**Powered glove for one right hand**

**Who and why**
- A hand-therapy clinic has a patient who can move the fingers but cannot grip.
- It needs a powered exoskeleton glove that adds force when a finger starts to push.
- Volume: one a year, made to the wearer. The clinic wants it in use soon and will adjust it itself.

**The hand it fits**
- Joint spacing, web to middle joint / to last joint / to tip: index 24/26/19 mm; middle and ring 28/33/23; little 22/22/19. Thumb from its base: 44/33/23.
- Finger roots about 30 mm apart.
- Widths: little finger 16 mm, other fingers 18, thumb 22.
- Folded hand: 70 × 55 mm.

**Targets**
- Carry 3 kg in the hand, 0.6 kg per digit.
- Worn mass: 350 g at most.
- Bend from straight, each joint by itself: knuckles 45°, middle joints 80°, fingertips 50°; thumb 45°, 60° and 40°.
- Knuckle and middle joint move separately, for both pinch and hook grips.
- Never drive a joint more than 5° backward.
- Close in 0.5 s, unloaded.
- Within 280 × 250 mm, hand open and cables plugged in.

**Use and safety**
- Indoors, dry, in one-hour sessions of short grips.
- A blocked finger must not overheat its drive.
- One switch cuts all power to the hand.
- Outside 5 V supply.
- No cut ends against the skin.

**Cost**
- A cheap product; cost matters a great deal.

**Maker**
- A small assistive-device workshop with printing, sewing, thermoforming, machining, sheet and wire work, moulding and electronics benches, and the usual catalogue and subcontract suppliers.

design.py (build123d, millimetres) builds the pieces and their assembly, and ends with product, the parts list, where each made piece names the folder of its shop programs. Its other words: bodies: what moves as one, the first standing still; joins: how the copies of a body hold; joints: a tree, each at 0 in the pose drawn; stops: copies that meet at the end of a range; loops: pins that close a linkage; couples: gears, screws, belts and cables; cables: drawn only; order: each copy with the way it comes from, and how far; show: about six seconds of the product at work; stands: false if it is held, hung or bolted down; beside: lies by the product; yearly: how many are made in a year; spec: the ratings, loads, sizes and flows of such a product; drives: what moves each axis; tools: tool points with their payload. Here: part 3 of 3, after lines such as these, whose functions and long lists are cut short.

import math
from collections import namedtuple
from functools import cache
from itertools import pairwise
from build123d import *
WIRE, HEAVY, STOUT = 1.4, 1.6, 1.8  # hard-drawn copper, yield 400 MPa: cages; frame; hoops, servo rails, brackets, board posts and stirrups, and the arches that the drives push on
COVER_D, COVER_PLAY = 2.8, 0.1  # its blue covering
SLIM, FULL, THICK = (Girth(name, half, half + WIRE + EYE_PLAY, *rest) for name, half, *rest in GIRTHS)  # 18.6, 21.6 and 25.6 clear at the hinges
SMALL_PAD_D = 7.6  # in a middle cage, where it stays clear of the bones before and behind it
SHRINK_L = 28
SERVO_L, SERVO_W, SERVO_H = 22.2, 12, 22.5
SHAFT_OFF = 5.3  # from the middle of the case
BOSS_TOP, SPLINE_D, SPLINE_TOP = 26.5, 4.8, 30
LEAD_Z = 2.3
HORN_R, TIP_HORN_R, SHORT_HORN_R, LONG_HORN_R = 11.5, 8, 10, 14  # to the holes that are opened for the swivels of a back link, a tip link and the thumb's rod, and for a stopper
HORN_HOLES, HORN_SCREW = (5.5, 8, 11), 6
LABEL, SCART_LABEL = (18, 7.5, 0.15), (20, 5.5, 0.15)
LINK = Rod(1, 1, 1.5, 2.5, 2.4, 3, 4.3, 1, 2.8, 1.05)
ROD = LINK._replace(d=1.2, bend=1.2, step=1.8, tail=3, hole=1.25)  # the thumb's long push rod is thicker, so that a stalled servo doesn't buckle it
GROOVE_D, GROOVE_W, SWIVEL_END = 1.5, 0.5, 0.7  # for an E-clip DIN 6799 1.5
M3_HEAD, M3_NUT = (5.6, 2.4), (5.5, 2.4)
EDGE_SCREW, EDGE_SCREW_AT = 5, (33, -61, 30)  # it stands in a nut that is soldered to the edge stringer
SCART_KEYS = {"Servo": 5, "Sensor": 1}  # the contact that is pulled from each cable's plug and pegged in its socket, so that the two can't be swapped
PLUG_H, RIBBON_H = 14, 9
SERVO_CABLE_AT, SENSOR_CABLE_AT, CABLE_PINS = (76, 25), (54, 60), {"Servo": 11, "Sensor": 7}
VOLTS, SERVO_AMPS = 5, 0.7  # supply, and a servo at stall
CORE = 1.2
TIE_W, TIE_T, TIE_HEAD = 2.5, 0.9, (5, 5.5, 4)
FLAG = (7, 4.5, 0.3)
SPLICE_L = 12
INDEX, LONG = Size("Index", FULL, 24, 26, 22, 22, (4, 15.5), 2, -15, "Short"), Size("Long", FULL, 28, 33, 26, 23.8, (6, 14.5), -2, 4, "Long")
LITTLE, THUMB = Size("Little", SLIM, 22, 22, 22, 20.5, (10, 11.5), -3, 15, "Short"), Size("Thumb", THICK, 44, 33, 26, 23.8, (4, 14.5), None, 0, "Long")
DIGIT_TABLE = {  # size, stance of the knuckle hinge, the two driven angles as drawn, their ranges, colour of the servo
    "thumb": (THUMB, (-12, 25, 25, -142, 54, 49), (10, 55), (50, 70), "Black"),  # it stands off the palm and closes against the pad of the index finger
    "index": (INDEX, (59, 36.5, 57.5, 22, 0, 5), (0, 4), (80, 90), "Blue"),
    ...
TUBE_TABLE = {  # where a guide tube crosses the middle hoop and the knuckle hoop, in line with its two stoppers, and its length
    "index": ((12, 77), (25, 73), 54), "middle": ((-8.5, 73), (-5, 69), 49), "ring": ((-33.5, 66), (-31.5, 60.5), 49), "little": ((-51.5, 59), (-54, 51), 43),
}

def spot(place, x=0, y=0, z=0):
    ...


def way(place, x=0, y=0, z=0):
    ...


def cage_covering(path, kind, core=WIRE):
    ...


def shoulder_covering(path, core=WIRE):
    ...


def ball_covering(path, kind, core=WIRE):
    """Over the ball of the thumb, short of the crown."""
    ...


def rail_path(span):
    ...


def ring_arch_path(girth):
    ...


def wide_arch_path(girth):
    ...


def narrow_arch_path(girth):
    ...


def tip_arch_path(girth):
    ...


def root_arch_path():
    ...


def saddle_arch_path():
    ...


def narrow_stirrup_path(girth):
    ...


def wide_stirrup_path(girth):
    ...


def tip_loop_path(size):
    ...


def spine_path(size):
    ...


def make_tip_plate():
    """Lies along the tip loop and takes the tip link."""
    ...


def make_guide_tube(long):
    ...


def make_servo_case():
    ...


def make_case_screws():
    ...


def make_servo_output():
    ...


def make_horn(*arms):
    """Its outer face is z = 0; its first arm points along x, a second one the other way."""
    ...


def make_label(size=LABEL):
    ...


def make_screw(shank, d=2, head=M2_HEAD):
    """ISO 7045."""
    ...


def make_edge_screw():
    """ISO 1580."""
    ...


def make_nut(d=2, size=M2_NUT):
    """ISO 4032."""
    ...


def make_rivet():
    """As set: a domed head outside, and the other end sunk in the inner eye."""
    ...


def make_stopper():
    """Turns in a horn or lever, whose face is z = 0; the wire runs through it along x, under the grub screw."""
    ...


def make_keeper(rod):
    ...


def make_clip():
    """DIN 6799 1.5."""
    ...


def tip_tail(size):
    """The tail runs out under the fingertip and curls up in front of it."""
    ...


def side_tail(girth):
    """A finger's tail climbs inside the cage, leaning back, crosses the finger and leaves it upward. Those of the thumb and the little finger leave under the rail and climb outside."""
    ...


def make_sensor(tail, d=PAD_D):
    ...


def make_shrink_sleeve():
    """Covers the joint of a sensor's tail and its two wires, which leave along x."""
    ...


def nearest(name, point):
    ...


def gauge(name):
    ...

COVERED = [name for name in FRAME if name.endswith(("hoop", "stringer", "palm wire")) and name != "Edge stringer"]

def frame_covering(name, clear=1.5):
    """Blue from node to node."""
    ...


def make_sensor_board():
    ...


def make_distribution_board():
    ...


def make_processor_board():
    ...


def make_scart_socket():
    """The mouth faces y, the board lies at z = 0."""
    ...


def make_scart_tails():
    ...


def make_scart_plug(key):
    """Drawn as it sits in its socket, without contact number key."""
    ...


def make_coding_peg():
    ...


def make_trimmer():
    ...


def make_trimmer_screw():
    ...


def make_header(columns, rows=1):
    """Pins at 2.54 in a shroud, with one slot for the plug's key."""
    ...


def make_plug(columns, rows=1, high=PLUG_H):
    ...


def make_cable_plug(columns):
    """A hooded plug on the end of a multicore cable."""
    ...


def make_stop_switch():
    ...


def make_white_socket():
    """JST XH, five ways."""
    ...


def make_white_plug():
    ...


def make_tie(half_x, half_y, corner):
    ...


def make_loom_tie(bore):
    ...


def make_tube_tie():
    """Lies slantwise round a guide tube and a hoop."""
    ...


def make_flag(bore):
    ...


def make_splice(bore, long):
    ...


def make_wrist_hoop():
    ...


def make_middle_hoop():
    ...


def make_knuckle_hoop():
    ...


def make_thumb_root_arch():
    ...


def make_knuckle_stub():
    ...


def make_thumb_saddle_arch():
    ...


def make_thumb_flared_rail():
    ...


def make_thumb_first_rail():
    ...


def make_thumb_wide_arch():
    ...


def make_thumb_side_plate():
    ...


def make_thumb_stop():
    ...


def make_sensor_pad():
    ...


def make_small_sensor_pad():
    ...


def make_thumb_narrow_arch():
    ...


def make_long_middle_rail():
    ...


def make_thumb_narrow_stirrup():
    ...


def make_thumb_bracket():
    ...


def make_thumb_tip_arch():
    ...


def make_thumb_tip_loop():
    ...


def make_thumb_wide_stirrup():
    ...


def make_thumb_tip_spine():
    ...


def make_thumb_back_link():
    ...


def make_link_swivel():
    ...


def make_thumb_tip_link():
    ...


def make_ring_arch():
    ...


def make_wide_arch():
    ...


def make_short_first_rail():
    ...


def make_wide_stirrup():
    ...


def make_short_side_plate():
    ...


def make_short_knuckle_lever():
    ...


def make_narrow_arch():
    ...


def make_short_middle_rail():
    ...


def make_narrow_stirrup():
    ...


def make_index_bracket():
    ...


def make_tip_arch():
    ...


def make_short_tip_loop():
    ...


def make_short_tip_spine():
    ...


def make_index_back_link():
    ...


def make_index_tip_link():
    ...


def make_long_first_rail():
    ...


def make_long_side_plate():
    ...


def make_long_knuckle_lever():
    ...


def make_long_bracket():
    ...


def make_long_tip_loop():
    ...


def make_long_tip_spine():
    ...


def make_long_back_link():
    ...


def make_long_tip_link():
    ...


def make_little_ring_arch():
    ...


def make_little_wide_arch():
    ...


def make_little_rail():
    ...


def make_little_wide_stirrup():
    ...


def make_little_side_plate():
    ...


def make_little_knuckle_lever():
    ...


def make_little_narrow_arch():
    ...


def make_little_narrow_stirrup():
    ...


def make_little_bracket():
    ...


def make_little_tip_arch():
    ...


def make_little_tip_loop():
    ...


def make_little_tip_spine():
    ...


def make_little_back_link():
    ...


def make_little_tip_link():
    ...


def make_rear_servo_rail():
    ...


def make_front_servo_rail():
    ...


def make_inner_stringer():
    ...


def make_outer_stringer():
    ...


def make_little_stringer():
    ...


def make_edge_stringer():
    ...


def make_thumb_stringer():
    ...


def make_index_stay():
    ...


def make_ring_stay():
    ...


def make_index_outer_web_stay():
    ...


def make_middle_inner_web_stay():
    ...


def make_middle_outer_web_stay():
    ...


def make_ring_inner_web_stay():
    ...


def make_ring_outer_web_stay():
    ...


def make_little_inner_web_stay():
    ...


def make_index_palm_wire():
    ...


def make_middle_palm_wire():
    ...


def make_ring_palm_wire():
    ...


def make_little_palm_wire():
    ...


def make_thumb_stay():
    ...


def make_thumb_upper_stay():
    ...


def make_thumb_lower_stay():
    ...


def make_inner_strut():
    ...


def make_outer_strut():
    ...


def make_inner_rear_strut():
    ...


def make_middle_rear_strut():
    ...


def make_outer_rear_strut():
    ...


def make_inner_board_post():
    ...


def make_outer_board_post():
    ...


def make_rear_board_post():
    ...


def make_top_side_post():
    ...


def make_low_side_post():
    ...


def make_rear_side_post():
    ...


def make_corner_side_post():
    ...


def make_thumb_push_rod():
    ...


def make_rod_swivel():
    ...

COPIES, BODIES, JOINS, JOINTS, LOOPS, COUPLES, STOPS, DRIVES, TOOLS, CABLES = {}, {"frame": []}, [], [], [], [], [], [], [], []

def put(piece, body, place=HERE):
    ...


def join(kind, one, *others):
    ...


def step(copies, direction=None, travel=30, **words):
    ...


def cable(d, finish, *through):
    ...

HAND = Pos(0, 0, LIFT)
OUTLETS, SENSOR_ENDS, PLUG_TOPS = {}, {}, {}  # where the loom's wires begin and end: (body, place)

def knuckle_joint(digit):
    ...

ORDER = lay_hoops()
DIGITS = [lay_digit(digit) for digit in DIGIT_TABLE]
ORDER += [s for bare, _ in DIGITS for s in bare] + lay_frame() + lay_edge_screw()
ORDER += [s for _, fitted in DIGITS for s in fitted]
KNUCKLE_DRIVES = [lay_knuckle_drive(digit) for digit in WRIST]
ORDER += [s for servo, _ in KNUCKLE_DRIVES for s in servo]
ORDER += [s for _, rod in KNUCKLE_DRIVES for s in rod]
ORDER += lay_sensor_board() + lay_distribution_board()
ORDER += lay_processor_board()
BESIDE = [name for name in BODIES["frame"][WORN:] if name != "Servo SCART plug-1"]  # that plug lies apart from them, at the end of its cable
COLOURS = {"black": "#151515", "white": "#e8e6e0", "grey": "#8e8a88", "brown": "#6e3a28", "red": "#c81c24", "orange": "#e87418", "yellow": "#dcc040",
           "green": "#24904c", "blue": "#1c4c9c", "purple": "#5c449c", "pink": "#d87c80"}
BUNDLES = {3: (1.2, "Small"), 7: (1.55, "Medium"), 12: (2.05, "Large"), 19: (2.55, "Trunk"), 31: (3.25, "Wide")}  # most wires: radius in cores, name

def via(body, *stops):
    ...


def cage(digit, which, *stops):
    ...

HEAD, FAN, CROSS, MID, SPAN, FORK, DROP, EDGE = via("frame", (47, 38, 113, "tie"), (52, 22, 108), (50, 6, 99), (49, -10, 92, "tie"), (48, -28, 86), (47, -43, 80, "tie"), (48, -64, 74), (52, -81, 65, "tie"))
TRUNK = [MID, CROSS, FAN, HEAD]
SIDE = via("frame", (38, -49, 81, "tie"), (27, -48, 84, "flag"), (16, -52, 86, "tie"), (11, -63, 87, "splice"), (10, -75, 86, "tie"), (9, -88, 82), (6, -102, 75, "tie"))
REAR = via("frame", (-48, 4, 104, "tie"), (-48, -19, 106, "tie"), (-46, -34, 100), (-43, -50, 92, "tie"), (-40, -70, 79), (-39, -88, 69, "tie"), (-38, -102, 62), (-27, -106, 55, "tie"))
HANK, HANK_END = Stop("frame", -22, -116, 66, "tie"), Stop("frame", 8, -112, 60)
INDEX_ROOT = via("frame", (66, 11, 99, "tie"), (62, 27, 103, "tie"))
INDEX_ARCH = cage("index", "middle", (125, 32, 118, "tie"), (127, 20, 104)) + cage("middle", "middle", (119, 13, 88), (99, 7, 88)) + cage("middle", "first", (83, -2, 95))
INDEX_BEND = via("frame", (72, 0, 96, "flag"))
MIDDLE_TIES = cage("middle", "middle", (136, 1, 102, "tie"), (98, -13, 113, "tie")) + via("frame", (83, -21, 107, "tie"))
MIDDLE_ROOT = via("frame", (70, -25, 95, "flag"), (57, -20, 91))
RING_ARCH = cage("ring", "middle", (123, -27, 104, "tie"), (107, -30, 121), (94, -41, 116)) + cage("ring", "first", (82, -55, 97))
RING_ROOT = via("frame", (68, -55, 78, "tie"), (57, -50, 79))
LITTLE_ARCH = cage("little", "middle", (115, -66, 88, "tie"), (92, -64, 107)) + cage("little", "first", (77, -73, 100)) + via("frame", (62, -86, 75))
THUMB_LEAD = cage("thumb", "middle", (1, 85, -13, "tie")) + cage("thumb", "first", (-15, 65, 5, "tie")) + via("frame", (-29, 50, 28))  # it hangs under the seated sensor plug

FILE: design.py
SENSOR_RUNS = {  # colours of signal and supply wire, and their stops from the sensor to the sensor board
    ("little", "tip"): (("grey", "red"), cage("little", "tip", (146, -84, 56), (131, -75, 78)) + LITTLE_ARCH + [EDGE, DROP, FORK, SPAN] + TRUNK),
    ("index", "side"): (("red", "red"), cage("index", "middle", (91, 1, 106), (87, -5, 123), (78, -7, 124)) + cage("middle", "first", (78, -6, 106)) + INDEX_BEND + INDEX_ROOT + via("frame", (56, 37, 107)) + [HEAD]),
    ("ring", "tip"): (("yellow", "pink"), cage("ring", "tip", (143, -45, 85), (143, -37, 103), (134, -25, 108)) + RING_ARCH + RING_ROOT + [FORK, SPAN] + TRUNK),
    ("ring", "side"): (("green", "green"), cage("ring", "middle", (92, -60, 90), (87, -67, 103), (78, -65, 99)) + RING_ROOT + [FORK, SPAN] + TRUNK),
    ("middle", "tip"): (("blue", "green"), cage("middle", "tip", (145, -14, 88), (142, -17, 98, "flag"), (138, -19, 114), (137, -12, 123), (139, -6, 115)) + MIDDLE_TIES[:1] + cage("middle", "middle", (131, 13, 108), (114, 19, 119), (99, 4, 121)) + MIDDLE_TIES[1:2]
                        + cage("middle", "first", (94, -23, 110)) + MIDDLE_TIES[2:] + MIDDLE_ROOT + TRUNK),
    ("index", "tip"): (("purple", "white"), cage("index", "tip", (142, 44, 110), (140, 44, 127), (132, 42, 135, "flag"), (125, 37, 129)) + INDEX_ARCH + INDEX_BEND + INDEX_ROOT + via("frame", (56, 37, 107)) + [HEAD]),
    ("middle", "side"): (("orange", "orange"), cage("middle", "middle", (93, -33, 102), (91, -37, 125), (88, -29, 129)) + MIDDLE_TIES[2:] + MIDDLE_ROOT + TRUNK),
    ("little", "side"): (("yellow", "yellow"), cage("little", "middle", (78, -90, 72), (73, -100, 74), (63, -104, 66), (58, -96, 59, "flag")) + [EDGE, DROP, FORK, SPAN] + TRUNK),
    ("thumb", "side"): (("black", "black"), cage("thumb", "middle", (57, 46, -55), (62, 56, -46), (52, 66, -30)) + cage("thumb", "first", (30, 74, -12), (16, 64, 14)) + via("frame", (20, 57, 38), (41, 58, 50), (54, 56, 72), (62, 42, 95), (73, 43, 102), (75, 59, 99, "flag"), (67, 68, 97), (59, 64, 100), (56, 55, 105, "splice"), (54, 43, 112)) + [HEAD]),
    ("thumb", "tip"): (("white", "black"), cage("thumb", "tip", (72, 83, -19), (55, 83, -22, "splice")) + cage("thumb", "middle", (36, 88, -22), (18, 90, -19, "flag")) + THUMB_LEAD + via("frame", (-27, 50, 60), (-22, 51, 86), (-12, 50, 98))),
}
RIBBON = via("frame", (33, 37, 116, "flat"), (12, 32, 115, "flat"), (-1, 34, 110, "flat"))
RETURNS = via("frame", (35, 43, 112))

ANCHORS = {MID: ("Knuckle hoop", (44, -19, 65)), SIDE[4]: ("Front servo rail", (-1, -64.5, 72.5))}  # ties that also go round the frame, so that no finger pulls at a plug
ANCHOR_LOOPS = {}

SERVO_RUNS = {  # colours of minus, plus and signal, and the stops from the servo to the distribution board
    ("little", "wrist"): ("brown red orange", via("frame", (-1, -82, 78), (-7, -87, 82), (-26, -89, 78)) + REAR[5:]),
    ("ring", "wrist"): ("brown red orange", via("frame", (-42, -63, 94)) + REAR[4:]),
    ("middle", "wrist"): ("brown red orange", via("frame", (-9, -37, 110), (-16, -40, 114), (-35, -43, 108)) + REAR[3:]),
    ("index", "wrist"): ("brown red orange", via("frame", (-47, -12, 115)) + REAR[1:]),
    ("thumb", "wrist"): ("brown red orange", via("frame", (-12, 34, 98), (-17, 40, 88), (-36, 33, 77), (-52, 19, 88)) + REAR),
    ("middle", "finger"): ("black red white", cage("middle", "middle", (135, -6, 96)) + MIDDLE_TIES[:1] + cage("middle", "middle", (127, 13, 105), (111, 19, 114), (102, 9, 118)) + MIDDLE_TIES[1:2]
                           + cage("middle", "first", (94, -20, 111)) + MIDDLE_TIES[2:] + via("frame", (71, -14, 99), (57, -5, 96)) + [MID, SPAN, FORK] + SIDE
                           + via("frame", (-6, -112, 69)) + [HANK] + via("frame", (-35, -114, 68), (-41, -120, 66), (-33, -124, 63)) + [HANK]
                           + via("frame", (-12, -108, 66), (-7, -113, 63), (-12, -120, 62)) + [HANK] + via("frame", (-33, -113, 62), (-39, -118, 59), (-32, -123, 57), (-10, -118, 54))),
    ("index", "finger"): ("brown red orange", cage("index", "middle", (122, 38, 111)) + INDEX_ARCH + INDEX_BEND + INDEX_ROOT[:1] + via("frame", (60, 19, 102), (54, 15, 101)) + [CROSS, MID, SPAN, FORK] + SIDE + [HANK_END]),
    ("ring", "finger"): ("brown red orange", cage("ring", "middle", (135, -35, 89), (132, -28, 98)) + RING_ARCH + RING_ROOT + via("frame", (47, -50, 79)) + SIDE + [HANK_END]),
    ("little", "finger"): ("brown red orange", cage("little", "middle", (126, -77, 66), (124, -69, 80)) + LITTLE_ARCH + [EDGE] + via("frame", (54, -68, 70), (55, -57, 74, "flag"), (47, -50, 79)) + SIDE + [HANK_END]),
    ("thumb", "finger"): ("brown red orange", cage("thumb", "middle", (46, 76, -46), (39, 81, -36), (17, 80, -24)) + THUMB_LEAD + via("frame", (-38, 42, 60), (-52, 19, 88)) + REAR + via("frame", (-12, -114, 44))),
}


def packed(count):
    """Places of wires in a round bundle."""
    grid = [(i + j / 2, j * math.sqrt(3) / 2) for i in range(-4, 5) for j in range(-4, 5)]
    shift = (0.5, math.sqrt(3) / 6) if count in (3, 8, 9, 10, 11, 12) else (0.5 * (count == 2), 0)
    return sorted(((a - shift[0], b - shift[1]) for a, b in grid), key=lambda p: round(math.hypot(*p), 3))[:count]

def lay_loom():
    """Every wire as a cable, and the ties, flags and splices on them."""
    runs = []  # colour, first point, stops, last point
    leaving = lambda body, place, *at: (body, spot(place, *at), way(place, 1, 0, 0))
    entering = lambda place: ("frame", place.position, way(place, 0, 0, -1))
    for sensor, (colours, stops) in SENSOR_RUNS.items():
        k = list(SERVO_RUNS).index((sensor[0], {"side": "wrist", "tip": "finger"}[sensor[1]]))  # its channel
        for side, colour, more, plug in zip((-0.5, 0.5), colours, (RIBBON, RETURNS), ("ribbon", "returns")):
            runs.append((colour, leaving(*SENSOR_ENDS[sensor], SHRINK_L - 2, side * CORE, 0), stops + more * (stops[-1] == HEAD), entering(PLUG_TOPS[plug][k])))
    for k, (servo, (colours, stops)) in enumerate(SERVO_RUNS.items()):
        for side, colour, top in zip((-1, 0, 1), colours.split(), PLUG_TOPS[k]):
            runs.append((colour, leaving(*OUTLETS[servo], SERVO_L / 2 - SHAFT_OFF - 0.3, side * CORE, LEAD_Z), stops, entering(top)))

    centre = lambda stop: spot(HAND, stop.x, stop.y, stop.z)
    flows, headings = {}, []
    for _, first, stops, last in runs:
        line = [first[1], *map(centre, stops), last[1]]
        headings.append([((b - a).normalized() + (c - b).normalized()).normalized() for a, b, c in zip(line, line[1:], line[2:])])
        for stop, heading in zip(stops, headings[-1]):
            flows.setdefault(stop, []).append(heading)

    planes, free, steps = {}, {}, []
    for stop, flow in flows.items():
        count, axis = len(flow), sum((h * math.copysign(1, h.dot(flow[0])) for h in flow), Vector()).normalized()
        up = Vector(0.2, 0.1, 1)
        if stop in ANCHORS:
            host, near = ANCHORS[stop]
            _, foot, along = nearest(host, near)
            up = (centre(stop) - spot(HAND, *foot)).normalized()
            axis = (along - up * along.dot(up)).normalized()
        plane = planes[stop] = Plane(centre(stop), up - axis * up.dot(axis), axis)
        in_row = stop.kind == "flat" or count <= 3 and not stop.kind
        free[stop] = [(plane.x_dir * a + plane.y_dir * b) * CORE for a, b in ([(0, k - (count - 1) / 2) for k in range(count)] if in_row else packed(count))]
        if stop.kind in ("tie", "flag", "splice"):
            size = next(name for most, (_, name) in BUNDLES.items() if count <= most)
            place = plane.location * Rot(0, 0, 90 * (stop.kind == "flag"))
            if stop in ANCHORS:
                skew, r = math.asin(abs(along.dot(up))), bore(size) / 2
                below = (centre(stop) - spot(HAND, *foot)).length + (COVER_D if host in COVERED else gauge(host)) / 2 / math.cos(skew) + TIE_W / 2 * math.tan(skew)
                ANCHOR_LOOPS[host] = (below + r) / 2, r, r - 0.01
                name = put(f"{host} tie", "frame", place * Pos((r - below) / 2, 0, 0))
                join("tie", name, host + " covering" * (host in COVERED) + "-1")
            else:
                name = put(f"{size} {stop.kind}", stop.body, place)
            steps.append(step(name, in_place="threaded" if stop.kind == "splice" else "tied"))

    for (colour, first, stops, last), own in zip(runs, headings):
        through, offset = [first], Vector()
        for stop, heading in zip(stops, own):
            offset = free[stop].pop(min(range(len(free[stop])), key=lambda k: (free[stop][k] - offset).length))
            through.append((stop.body, centre(stop) + offset, planes[stop].z_dir * math.copysign(1, heading.dot(planes[stop].z_dir))))
        cable(CORE, COLOURS[colour] + " plastic", *through, last)
    return steps


def bore(size):
    return round(next(2 * CORE * r for r, name in BUNDLES.values() if name == size) + 0.2, 1)


ORDER += lay_loom()


def copies(piece, shape):
    return [place * shape for place in COPIES[piece]]


if __name__ == "__main__":
    assembly = Compound(children=[
        *copies("Wrist hoop", make_wrist_hoop()),  # Wrist hoop
        *copies("Wrist hoop covering", frame_covering("Wrist hoop")),  # Wrist hoop covering
        *copies("Middle hoop", make_middle_hoop()),  # Middle hoop
        *copies("Middle hoop covering", frame_covering("Middle hoop")),  # Middle hoop covering
        *copies("Knuckle hoop", make_knuckle_hoop()),  # Knuckle hoop
        *copies("Knuckle hoop covering", frame_covering("Knuckle hoop")),  # Knuckle hoop covering
        *copies("Thumb root arch", make_thumb_root_arch()),  # Thumb root arch
        *copies("Thumb root arch covering", ball_covering(root_arch_path(), "root arch", STOUT)),  # Thumb root arch covering
        *copies("Knuckle stub", make_knuckle_stub()),  # Knuckle stub
        *copies("Thumb saddle arch", make_thumb_saddle_arch()),  # Thumb saddle arch
        *copies("Thumb saddle arch covering", ball_covering(saddle_arch_path(), "saddle arch", STOUT)),  # Thumb saddle arch covering
        *copies("Thumb flared rail", make_thumb_flared_rail()),  # Thumb flared rail
        *copies("Thumb first rail", make_thumb_first_rail()),  # Thumb first rail
        *copies("Thumb wide arch", make_thumb_wide_arch()),  # Thumb wide arch
        *copies("Thumb wide arch covering", cage_covering(wide_arch_path(THICK), "wide arch", STOUT)),  # Thumb wide arch covering
        *copies("Thumb side plate", make_thumb_side_plate()),  # Thumb side plate
        *copies("Thumb stop", make_thumb_stop()),  # Thumb stop
        *copies("Thumb narrow arch", make_thumb_narrow_arch()),  # Thumb narrow arch
        *copies("Thumb narrow arch covering", shoulder_covering(narrow_arch_path(THICK), STOUT)),  # Thumb narrow arch covering
        *copies("Long middle rail", make_long_middle_rail()),  # Long middle rail
        *copies("Long middle rail covering", cage_covering(rail_path(LONG.middle), "middle rail")),  # Long middle rail covering
        *copies("Thumb narrow stirrup", make_thumb_narrow_stirrup()),  # Thumb narrow stirrup
        *copies("Thumb narrow stirrup covering", cage_covering(narrow_stirrup_path(THICK), "padded stirrup", STOUT)),  # Thumb narrow stirrup covering
        *copies("Thumb bracket", make_thumb_bracket()),  # Thumb bracket
        *copies("Screw M2x8", make_screw(8)),  # Screw M2x8
        *copies("Nut M2", make_nut()),  # Nut M2
        *copies("Sensor pad", make_sensor_pad()),  # Sensor pad
        *copies("Small sensor pad", make_small_sensor_pad()),  # Small sensor pad
        *copies("Thumb side sensor", make_sensor(side_tail(THICK), SMALL_PAD_D)),  # Thumb side sensor
        *copies("Shrink sleeve", make_shrink_sleeve()),  # Shrink sleeve
        *copies("Thumb tip arch", make_thumb_tip_arch()),  # Thumb tip arch
        *copies("Thumb tip arch covering", cage_covering(tip_arch_path(THICK), "tip arch")),  # Thumb tip arch covering
        *copies("Thumb tip loop", make_thumb_tip_loop()),  # Thumb tip loop
        *copies("Thumb tip loop covering", cage_covering(tip_loop_path(THUMB), "tip loop")),  # Thumb tip loop covering
        *copies("Thumb wide stirrup", make_thumb_wide_stirrup()),  # Thumb wide stirrup
        *copies("Thumb wide stirrup covering", cage_covering(wide_stirrup_path(THICK), "padded stirrup", STOUT)),  # Thumb wide stirrup covering
        *copies("Thumb tip spine", make_thumb_tip_spine()),  # Thumb tip spine
        *copies("Thumb tip spine covering", cage_covering(spine_path(THUMB), "tip spine")),  # Thumb tip spine covering
        *copies("Tip plate", make_tip_plate()),  # Tip plate
        *copies("Long tip sensor", make_sensor(tip_tail(LONG))),  # Long tip sensor
        *copies("Hinge rivet", make_rivet()),  # Hinge rivet
        *copies("Black servo", make_servo_case()),  # Black servo
        *copies("Black servo output", make_servo_output()),  # Black servo output
        *copies("Label", make_label()),  # Label
        *copies("Double horn", make_horn(HORN_R, TIP_HORN_R)),  # Double horn
        *copies("Screw M2x6", make_screw(6)),  # Screw M2x6
        *copies("Black servo screws", make_case_screws()),  # Black servo screws
        *copies("Thumb back link", make_thumb_back_link()),  # Thumb back link
        *copies("Link keeper", make_keeper(LINK)),  # Link keeper
        *copies("Link swivel", make_link_swivel()),  # Link swivel
        *copies("Swivel clip", make_clip()),  # Swivel clip
        *copies("Thumb tip link", make_thumb_tip_link()),  # Thumb tip link
        *copies("Ring arch", make_ring_arch()),  # Ring arch
        *copies("Ring arch covering", shoulder_covering(ring_arch_path(FULL))),  # Ring arch covering
        *copies("Wide arch", make_wide_arch()),  # Wide arch
        *copies("Wide arch covering", cage_covering(wide_arch_path(FULL), "wide arch", STOUT)),  # Wide arch covering
        *copies("Short first rail", make_short_first_rail()),  # Short first rail
        *copies("Wide stirrup", make_wide_stirrup()),  # Wide stirrup
        *copies("Wide stirrup covering", cage_covering(wide_stirrup_path(FULL), "padded stirrup", STOUT)),  # Wide stirrup covering
        *copies("Short side plate", make_short_side_plate()),  # Short side plate
        *copies("Short knuckle lever", make_short_knuckle_lever()),  # Short knuckle lever
        *copies("Narrow arch", make_narrow_arch()),  # Narrow arch
        *copies("Narrow arch covering", shoulder_covering(narrow_arch_path(FULL), STOUT)),  # Narrow arch covering
        *copies("Short middle rail", make_short_middle_rail()),  # Short middle rail
        *copies("Narrow stirrup", make_narrow_stirrup()),  # Narrow stirrup
        *copies("Narrow stirrup covering", cage_covering(narrow_stirrup_path(FULL), "padded stirrup", STOUT)),  # Narrow stirrup covering
        *copies("Index bracket", make_index_bracket()),  # Index bracket
        *copies("Side sensor", make_sensor(side_tail(FULL), SMALL_PAD_D)),  # Side sensor
        *copies("Tip arch", make_tip_arch()),  # Tip arch
        *copies("Tip arch covering", cage_covering(tip_arch_path(FULL), "tip arch")),  # Tip arch covering
        *copies("Short tip loop", make_short_tip_loop()),  # Short tip loop
        *copies("Short tip loop covering", cage_covering(tip_loop_path(INDEX), "tip loop")),  # Short tip loop covering
        *copies("Short tip spine", make_short_tip_spine()),  # Short tip spine
        *copies("Short tip spine covering", cage_covering(spine_path(INDEX), "tip spine")),  # Short tip spine covering
        *copies("Short tip sensor", make_sensor(tip_tail(INDEX))),  # Short tip sensor
        *copies("Blue servo", make_servo_case()),  # Blue servo
        *copies("Blue servo output", make_servo_output()),  # Blue servo output
        *copies("Blue servo screws", make_case_screws()),  # Blue servo screws
        *copies("Index back link", make_index_back_link()),  # Index back link
        *copies("Index tip link", make_index_tip_link()),  # Index tip link
        *copies("Long first rail", make_long_first_rail()),  # Long first rail
        *copies("Long side plate", make_long_side_plate()),  # Long side plate
        *copies("Long knuckle lever", make_long_knuckle_lever()),  # Long knuckle lever
        *copies("Long bracket", make_long_bracket()),  # Long bracket
        *copies("Long tip loop", make_long_tip_loop()),  # Long tip loop
        *copies("Long tip loop covering", cage_covering(tip_loop_path(LONG), "tip loop")),  # Long tip loop covering
        *copies("Long tip spine", make_long_tip_spine()),  # Long tip spine
        *copies("Long tip spine covering", cage_covering(spine_path(LONG), "tip spine")),  # Long tip spine covering
        *copies("Long back link", make_long_back_link()),  # Long back link
        *copies("Long tip link", make_long_tip_link()),  # Long tip link
        *copies("Little ring arch", make_little_ring_arch()),  # Little ring arch
        *copies("Little ring arch covering", shoulder_covering(ring_arch_path(SLIM))),  # Little ring arch covering
        *copies("Little wide arch", make_little_wide_arch()),  # Little wide arch
        *copies("Little wide arch covering", cage_covering(wide_arch_path(SLIM), "wide arch", STOUT)),  # Little wide arch covering
        *copies("Little rail", make_little_rail()),  # Little rail
        *copies("Little wide stirrup", make_little_wide_stirrup()),  # Little wide stirrup
        *copies("Little wide stirrup covering", cage_covering(wide_stirrup_path(SLIM), "padded stirrup", STOUT)),  # Little wide stirrup covering
        *copies("Little side plate", make_little_side_plate()),  # Little side plate
        *copies("Little knuckle lever", make_little_knuckle_lever()),  # Little knuckle lever
        *copies("Little narrow arch", make_little_narrow_arch()),  # Little narrow arch
        *copies("Little narrow arch covering", shoulder_covering(narrow_arch_path(SLIM), STOUT)),  # Little narrow arch covering
        *copies("Little narrow stirrup", make_little_narrow_stirrup()),  # Little narrow stirrup
        *copies("Little narrow stirrup covering", cage_covering(narrow_stirrup_path(SLIM), "padded stirrup", STOUT)),  # Little narrow stirrup covering
        *copies("Little bracket", make_little_bracket()),  # Little bracket
        *copies("Little side sensor", make_sensor(side_tail(SLIM), SMALL_PAD_D)),  # Little side sensor
        *copies("Little tip arch", make_little_tip_arch()),  # Little tip arch
        *copies("Little tip arch covering", cage_covering(tip_arch_path(SLIM), "tip arch")),  # Little tip arch covering
        *copies("Little tip loop", make_little_tip_loop()),  # Little tip loop
        *copies("Little tip loop covering", cage_covering(tip_loop_path(LITTLE), "tip loop")),  # Little tip loop covering
        *copies("Little tip spine", make_little_tip_spine()),  # Little tip spine
        *copies("Little tip spine covering", cage_covering(spine_path(LITTLE), "tip spine")),  # Little tip spine covering
        *copies("Little back link", make_little_back_link()),  # Little back link
        *copies("Little tip link", make_little_tip_link()),  # Little tip link
        *copies("Rear servo rail", make_rear_servo_rail()),  # Rear servo rail
        *copies("Front servo rail", make_front_servo_rail()),  # Front servo rail
        *copies("Inner stringer", make_inner_stringer()),  # Inner stringer
        *copies("Inner stringer covering", frame_covering("Inner stringer")),  # Inner stringer covering
        *copies("Outer stringer", make_outer_stringer()),  # Outer stringer
        *copies("Outer stringer covering", frame_covering("Outer stringer")),  # Outer stringer covering
        *copies("Little stringer", make_little_stringer()),  # Little stringer
        *copies("Little stringer covering", frame_covering("Little stringer")),  # Little stringer covering
        *copies("Edge stringer", make_edge_stringer()),  # Edge stringer
        *copies("Thumb stringer", make_thumb_stringer()),  # Thumb stringer
        *copies("Thumb stringer covering", frame_covering("Thumb stringer")),  # Thumb stringer covering
        *copies("Index stay", make_index_stay()),  # Index stay
        *copies("Ring stay", make_ring_stay()),  # Ring stay
        *copies("Index outer web stay", make_index_outer_web_stay()),  # Index outer web stay
        *copies("Middle inner web stay", make_middle_inner_web_stay()),  # Middle inner web stay
        *copies("Middle outer web stay", make_middle_outer_web_stay()),  # Middle outer web stay
        *copies("Ring inner web stay", make_ring_inner_web_stay()),  # Ring inner web stay
        *copies("Ring outer web stay", make_ring_outer_web_stay()),  # Ring outer web stay
        *copies("Little inner web stay", make_little_inner_web_stay()),  # Little inner web stay
        *copies("Index palm wire", make_index_palm_wire()),  # Index palm wire
        *copies("Index palm wire covering", frame_covering("Index palm wire")),  # Index palm wire covering
        *copies("Middle palm wire", make_middle_palm_wire()),  # Middle palm wire
        *copies("Middle palm wire covering", frame_covering("Middle palm wire")),  # Middle palm wire covering
        *copies("Ring palm wire", make_ring_palm_wire()),  # Ring palm wire
        *copies("Ring palm wire covering", frame_covering("Ring palm wire")),  # Ring palm wire covering
        *copies("Little palm wire", make_little_palm_wire()),  # Little palm wire
        *copies("Little palm wire covering", frame_covering("Little palm wire")),  # Little palm wire covering
        *copies("Thumb stay", make_thumb_stay()),  # Thumb stay
        *copies("Thumb upper stay", make_thumb_upper_stay()),  # Thumb upper stay
        *copies("Thumb lower stay", make_thumb_lower_stay()),  # Thumb lower stay
        *copies("Inner strut", make_inner_strut()),  # Inner strut
        *copies("Outer strut", make_outer_strut()),  # Outer strut
        *copies("Inner rear strut", make_inner_rear_strut()),  # Inner rear strut
        *copies("Middle rear strut", make_middle_rear_strut()),  # Middle rear strut
        *copies("Outer rear strut", make_outer_rear_strut()),  # Outer rear strut
        *copies("Inner board post", make_inner_board_post()),  # Inner board post
        *copies("Outer board post", make_outer_board_post()),  # Outer board post
        *copies("Rear board post", make_rear_board_post()),  # Rear board post
        *copies("Top side post", make_top_side_post()),  # Top side post
        *copies("Low side post", make_low_side_post()),  # Low side post
        *copies("Rear side post", make_rear_side_post()),  # Rear side post
        *copies("Corner side post", make_corner_side_post()),  # Corner side post
        *copies("Edge screw", make_edge_screw()),  # Edge screw
        *copies("Short horn", make_horn(SHORT_HORN_R)),  # Short horn
        *copies("Thumb push rod", make_thumb_push_rod()),  # Thumb push rod
        *copies("Rod keeper", make_keeper(ROD)),  # Rod keeper
        *copies("Rod swivel", make_rod_swivel()),  # Rod swivel
        *copies("Screw M2x20", make_screw(20)),  # Screw M2x20
        *copies("Screw M2x12", make_screw(12)),  # Screw M2x12
        *copies("Long horn", make_horn(LONG_HORN_R)),  # Long horn
        *copies("Index guide tube", make_guide_tube(TUBE_TABLE["index"][2])),  # Index guide tube
        *copies("Tube tie", make_tube_tie()),  # Tube tie
        *copies("Linkage stopper", make_stopper()),  # Linkage stopper
        *copies("Middle guide tube", make_guide_tube(TUBE_TABLE["middle"][2])),  # Middle guide tube
        *copies("Screw M2x16", make_screw(16)),  # Screw M2x16
        *copies("Ring guide tube", make_guide_tube(TUBE_TABLE["ring"][2])),  # Ring guide tube
        *copies("Little guide tube", make_guide_tube(TUBE_TABLE["little"][2])),  # Little guide tube
        *copies("Sensor board", make_sensor_board()),  # Sensor board
        *copies("SCART socket", make_scart_socket()),  # SCART socket
        *copies("SCART tails", make_scart_tails()),  # SCART tails
        *copies("Coding peg", make_coding_peg()),  # Coding peg
        *copies("Screw M2x5", make_screw(5)),  # Screw M2x5
        *copies("Socket label", make_label(SCART_LABEL)),  # Socket label
        *copies("Trimmer", make_trimmer()),  # Trimmer
        *copies("Trimmer screw", make_trimmer_screw()),  # Trimmer screw
        *copies("Ribbon header", make_header(5, 2)),  # Ribbon header
        *copies("Ribbon plug", make_plug(5, 2, RIBBON_H)),  # Ribbon plug
        *copies("White socket", make_white_socket()),  # White socket
        *copies("White plug", make_white_plug()),  # White plug
        *copies("Distribution board", make_distribution_board()),  # Distribution board
        *copies("Servo header", make_header(3)),  # Servo header
        *copies("Servo plug", make_plug(3)),  # Servo plug
        *copies("Processor board", make_processor_board()),  # Processor board
        *copies("Stop switch", make_stop_switch()),  # Stop switch
        *copies("Screw M3x10", make_screw(10, 3, M3_HEAD)),  # Screw M3x10
        *copies("Nut M3", make_nut(3, M3_NUT)),  # Nut M3
        *copies("Servo cable header", make_header(CABLE_PINS["Servo"], 2)),  # Servo cable header
        *copies("Servo cable plug", make_cable_plug(CABLE_PINS["Servo"])),  # Servo cable plug
        *copies("Servo SCART plug", make_scart_plug(SCART_KEYS["Servo"])),  # Servo SCART plug
        *copies("Sensor cable header", make_header(CABLE_PINS["Sensor"], 2)),  # Sensor cable header
        *copies("Sensor cable plug", make_cable_plug(CABLE_PINS["Sensor"])),  # Sensor cable plug
        *copies("Sensor SCART plug", make_scart_plug(SCART_KEYS["Sensor"])),  # Sensor SCART plug
        *copies("Medium tie", make_loom_tie(bore("Medium"))),  # Medium tie
        *copies("Trunk tie", make_loom_tie(bore("Trunk"))),  # Trunk tie
        *copies("Knuckle hoop tie", make_tie(*ANCHOR_LOOPS["Knuckle hoop"])),  # Knuckle hoop tie
        *copies("Medium flag", make_flag(bore("Medium") - FLAG[2])),  # Medium flag
        *copies("Small flag", make_flag(bore("Small") - FLAG[2])),  # Small flag
        *copies("Small splice", make_splice(bore("Small"), SPLICE_L)),  # Small splice
        *copies("Large tie", make_loom_tie(bore("Large"))),  # Large tie
        *copies("Large flag", make_flag(bore("Large") - FLAG[2])),  # Large flag
        *copies("Large splice", make_splice(bore("Large"), SPLICE_L)),  # Large splice
        *copies("Front servo rail tie", make_tie(*ANCHOR_LOOPS["Front servo rail"])),  # Front servo rail tie
    ])


def made(piece, material, finish):
    return {"folder": piece.lower().replace(" ", "_"), "material": material, "finish": finish}


def bought(name, material, finish, **words):
    return {"bought": name, "material": material, "finish": finish, **words}


BLUE_SERVO, BLACK_SERVO = "micro servo HXT900, 5 V 0.7 A, 0.16 N m", "micro servo MG90S, 5 V 0.7 A, 0.18 N m"
HORN_THREAD = [{"male": False, "d": 2, "pitch": 0.4, "from": [0, 0, SPLINE_TOP], "to": [0, 0, SPLINE_TOP - HORN_SCREW]}]
SCART_SOCKET, TRIM_POT, SMALL_SENSOR = "SCART socket EN 50049, right angle", "trimmer 3296W 10k", "force-sensing resistor 7.6 mm, 0.2 to 20 N"
BY_ENDING = {  # the first ending that a piece's name has says what it is
    "covering": bought("PVC wire covering 2.8 mm, cut to length", "PVC", "#1484d0 plastic"),
    "guide tube": bought("soft PVC hose 3 x 4, cut to length", "PVC", "clear", flexible=True),
    "Blue servo": bought(BLUE_SERVO, "PC", "#10145c plastic", grams=8.5),
    "Blue servo output": bought(BLUE_SERVO, "acetal (POM)", "white plastic", grams=0.2, threads=HORN_THREAD),
    "Black servo": bought(BLACK_SERVO, "ABS", "black plastic", grams=12),
    "Black servo output": bought(BLACK_SERVO, "brass C360", "brass", grams=1, threads=HORN_THREAD),
    "Blue servo screws": bought(BLUE_SERVO, "mild steel S235", "zinc steel"),
    "Black servo screws": bought(BLACK_SERVO, "mild steel S235", "zinc steel"),
    "Socket label": bought("paper label", "card", "#d8a818 paint"),
    "Stop switch": bought("rocker switch 10 A, board mounting", "PA6", "black plastic", grams=4),
    "Double horn": bought("servo horn, two arms, 21 splines", "PA6", "white plastic"),  # every horn's arms are cut to length and their last holes opened by hand
    "horn": bought("servo horn, one arm, 21 splines", "PA6", "white plastic"),
    "Label": bought("PVC tape", "PVC", "#6c8494 plastic"),
    "flag": bought("PVC tape", "PVC", "#6c8494 plastic"),
    "tie": bought("cable tie 2.5 mm", "PA6", "#d8d8d4 plastic"),
    "splice": bought("heat-shrink sleeve", "HDPE", "black plastic", flexible=True),
    "Shrink sleeve": bought("heat-shrink sleeve", "HDPE", "black plastic", flexible=True),
    "side sensor": bought(SMALL_SENSOR, "PET", "#8c9488 plastic", flexible=True),
    "Side sensor": bought(SMALL_SENSOR, "PET", "#8c9488 plastic", flexible=True),
    "sensor": bought("force-sensing resistor 13 mm, 0.2 to 20 N", "PET", "#8c9488 plastic", flexible=True),
    "Hinge rivet": bought("solid rivet 2 x 4, flat round head", "cold-heading steel C10C", "zinc steel", set=True),
    "Linkage stopper": bought("linkage stopper with M3 grub screw and 2 mm stud", "brass C360", "brass"),
    "Link keeper": bought(f"crimp sleeve for {LINK.d} mm wire", "copper", "tin"),
    "Rod keeper": bought(f"crimp sleeve for {ROD.d} mm wire", "copper", "tin"),
    "Coding peg": bought("coding peg for a flat contact", "PA6", "black plastic"),
    "Edge screw": bought(f"slotted pan head screw M3 x {EDGE_SCREW}", "mild steel S235", "zinc steel", threads=[{"male": True, "d": 3, "pitch": 0.5, "from": [0, 0, 0], "to": [0, 0, -EDGE_SCREW]}]),
    "Swivel clip": {"bought": f"DIN6799 {GROOVE_D}"},
    "SCART socket": bought(SCART_SOCKET, "PBT-GF30", "black plastic", grams=9),
    "SCART tails": bought(SCART_SOCKET, "brass C260", "tin"),
    "SCART plug": bought("SCART plug EN 50049, angled outlet", "ABS", "black plastic", grams=22),
    "Trimmer": bought(TRIM_POT, "PBT-GF30", "#1464c8 plastic", grams=0.7),
    "Trimmer screw": bought(TRIM_POT, "brass C360", "brass"),
    "White socket": bought("JST XH header, 5 ways", "PA6", "#e0dcd0 plastic"),
    "White plug": bought("JST XH plug, 5 ways", "PA6", "#e0dcd0 plastic"),
    "header": bought("shrouded pin header 2.54 mm, keyed", "PA6", "black plastic"),
    "plug": bought("keyed crimp plug 2.54 mm", "PA6", "black plastic"),
}
MADE_OF = {  # material and finish; bare wire that is soldered all over is tinned
    **dict.fromkeys(("link", "rod"), ("stainless steel 304", "steel")), "swivel": ("brass C360", "brass"), "pad": ("brass C260", "brass"),
    **dict.fromkeys(("plate", "lever"), ("brass C260", "tin")),
    "Processor board": ("FR4", "#b02018 plastic"), "board": ("FR4", "#187040 plastic"),
    **dict.fromkeys(("arch", "stirrup", "stringer", "palm wire", "spine", "stay", "stub"), ("copper", "tin")), "": ("copper", "copper"),
}


def entry(piece):
    if piece.startswith(("Screw", "Nut")):
        return {"bought": piece.replace("Screw", "ISO7045").replace("Nut", "ISO4032")}
    for ending, what in BY_ENDING.items():
        if piece.endswith(ending):
            return what
    return next(made(piece, *what) for ending, what in MADE_OF.items() if piece.endswith(ending))


def grip(fingers, thumb, seconds):
    move = {}
    for digit, (_, _, drawn, _, _) in DIGIT_TABLE.items():
        for joint, angle, start in zip((knuckle_joint(digit), f"{digit} middle"), thumb if digit == "thumb" else fingers, drawn):
            move[joint] = angle - start
    return {"move": move, "seconds": seconds}


product = {
    "name": "Servo-driven hand exoskeleton glove",
    "yearly": 1,
    "pieces": {piece: entry(piece) for piece in COPIES},
    "bodies": BODIES,
    "joins": JOINS,
    "joints": JOINTS,
    "stops": STOPS,
    "loops": LOOPS,
    "couples": COUPLES,
    "drives": DRIVES,
    "tools": TOOLS,
    # Rails, all from an outside supply of 5 V 12 A at the processor board's terminal J1, behind the 7.5 A fuse F1:
    #   +5V     0.1 A for the ten chips, each through its way of SW2
    #   SERVO   7 A with all ten servos stalled, through the stop switch SW1 (10 A) and pins 1-4 of the servo cable; on the distribution board each lead has a resettable fuse that holds 0.3 A and trips at 0.6 A, which ends a stall
    #   SENSOR  15 mA for the dividers and their lamp, from SERVO through the resettable fuse F2 (0.1 A) and pin 5 of the sensor cable
    # Pins count at the SCART end; 6-10 and 21 are ground. So the stop switch cuts all that reaches the hand, and neither board has a supply on the other's pins.
    # Channel k is sensor k -> sensor board J2.k, trimmer RVk -> sensor cable pin 10+k -> chip Uk -> one of pins 11-20 of the servo cable -> distribution board J(k+1) -> servo k:
    #   1-5   the sensor in the middle cage of little, ring, middle, index and thumb, and that digit's wrist servo
    #   6-10  the sensor under the tip of middle, index, ring, little and thumb, and the servo on that digit
    # The two chips of a digit read each other's pulse on pin 6. They keep the sum of its two angles under 140 degrees, the thumb's under 90, so that no tip cage is driven into the palm. A chip that has pushed for its set time stops its pulse, and the other then stops too
    # Each sensor has two wires of its own, signal to the ribbon plug and supply from a white plug. Each servo (0.7 A; its driver and its
    # potentiometer are inside it) has a lead of three cores. There are no brakes or fans.
    "cables": CABLES,
    "order": ORDER,
    "show": [
        grip((0, 0), (0, 0), 0.5),  # open
        grip((25, 35), (5, 15), 1.1),  # round a bottle
        grip((2, 6), (0, 0), 0.6),
        grip((0, 85), (0, 0), 0.9),  # hook
        grip((0, 6), (0, 0), 0.7),
        grip((58, 2), (24, 0), 0.9),  # pinch
        grip((2, 6), (0, 0), 0.7),
        grip((70, 50), (0, 0), 1),  # fist
        grip((0, 6), (0, 0), 0.9),
        grip((0, 6), (42, 42), 0.8),  # thumb under the index finger
        grip((0, 6), (10, 55), 0.6),
    ],
    "stands": False,  # it is worn
    "beside": BESIDE,
    "spec": {"grams": 350, "volts": VOLTS},
}
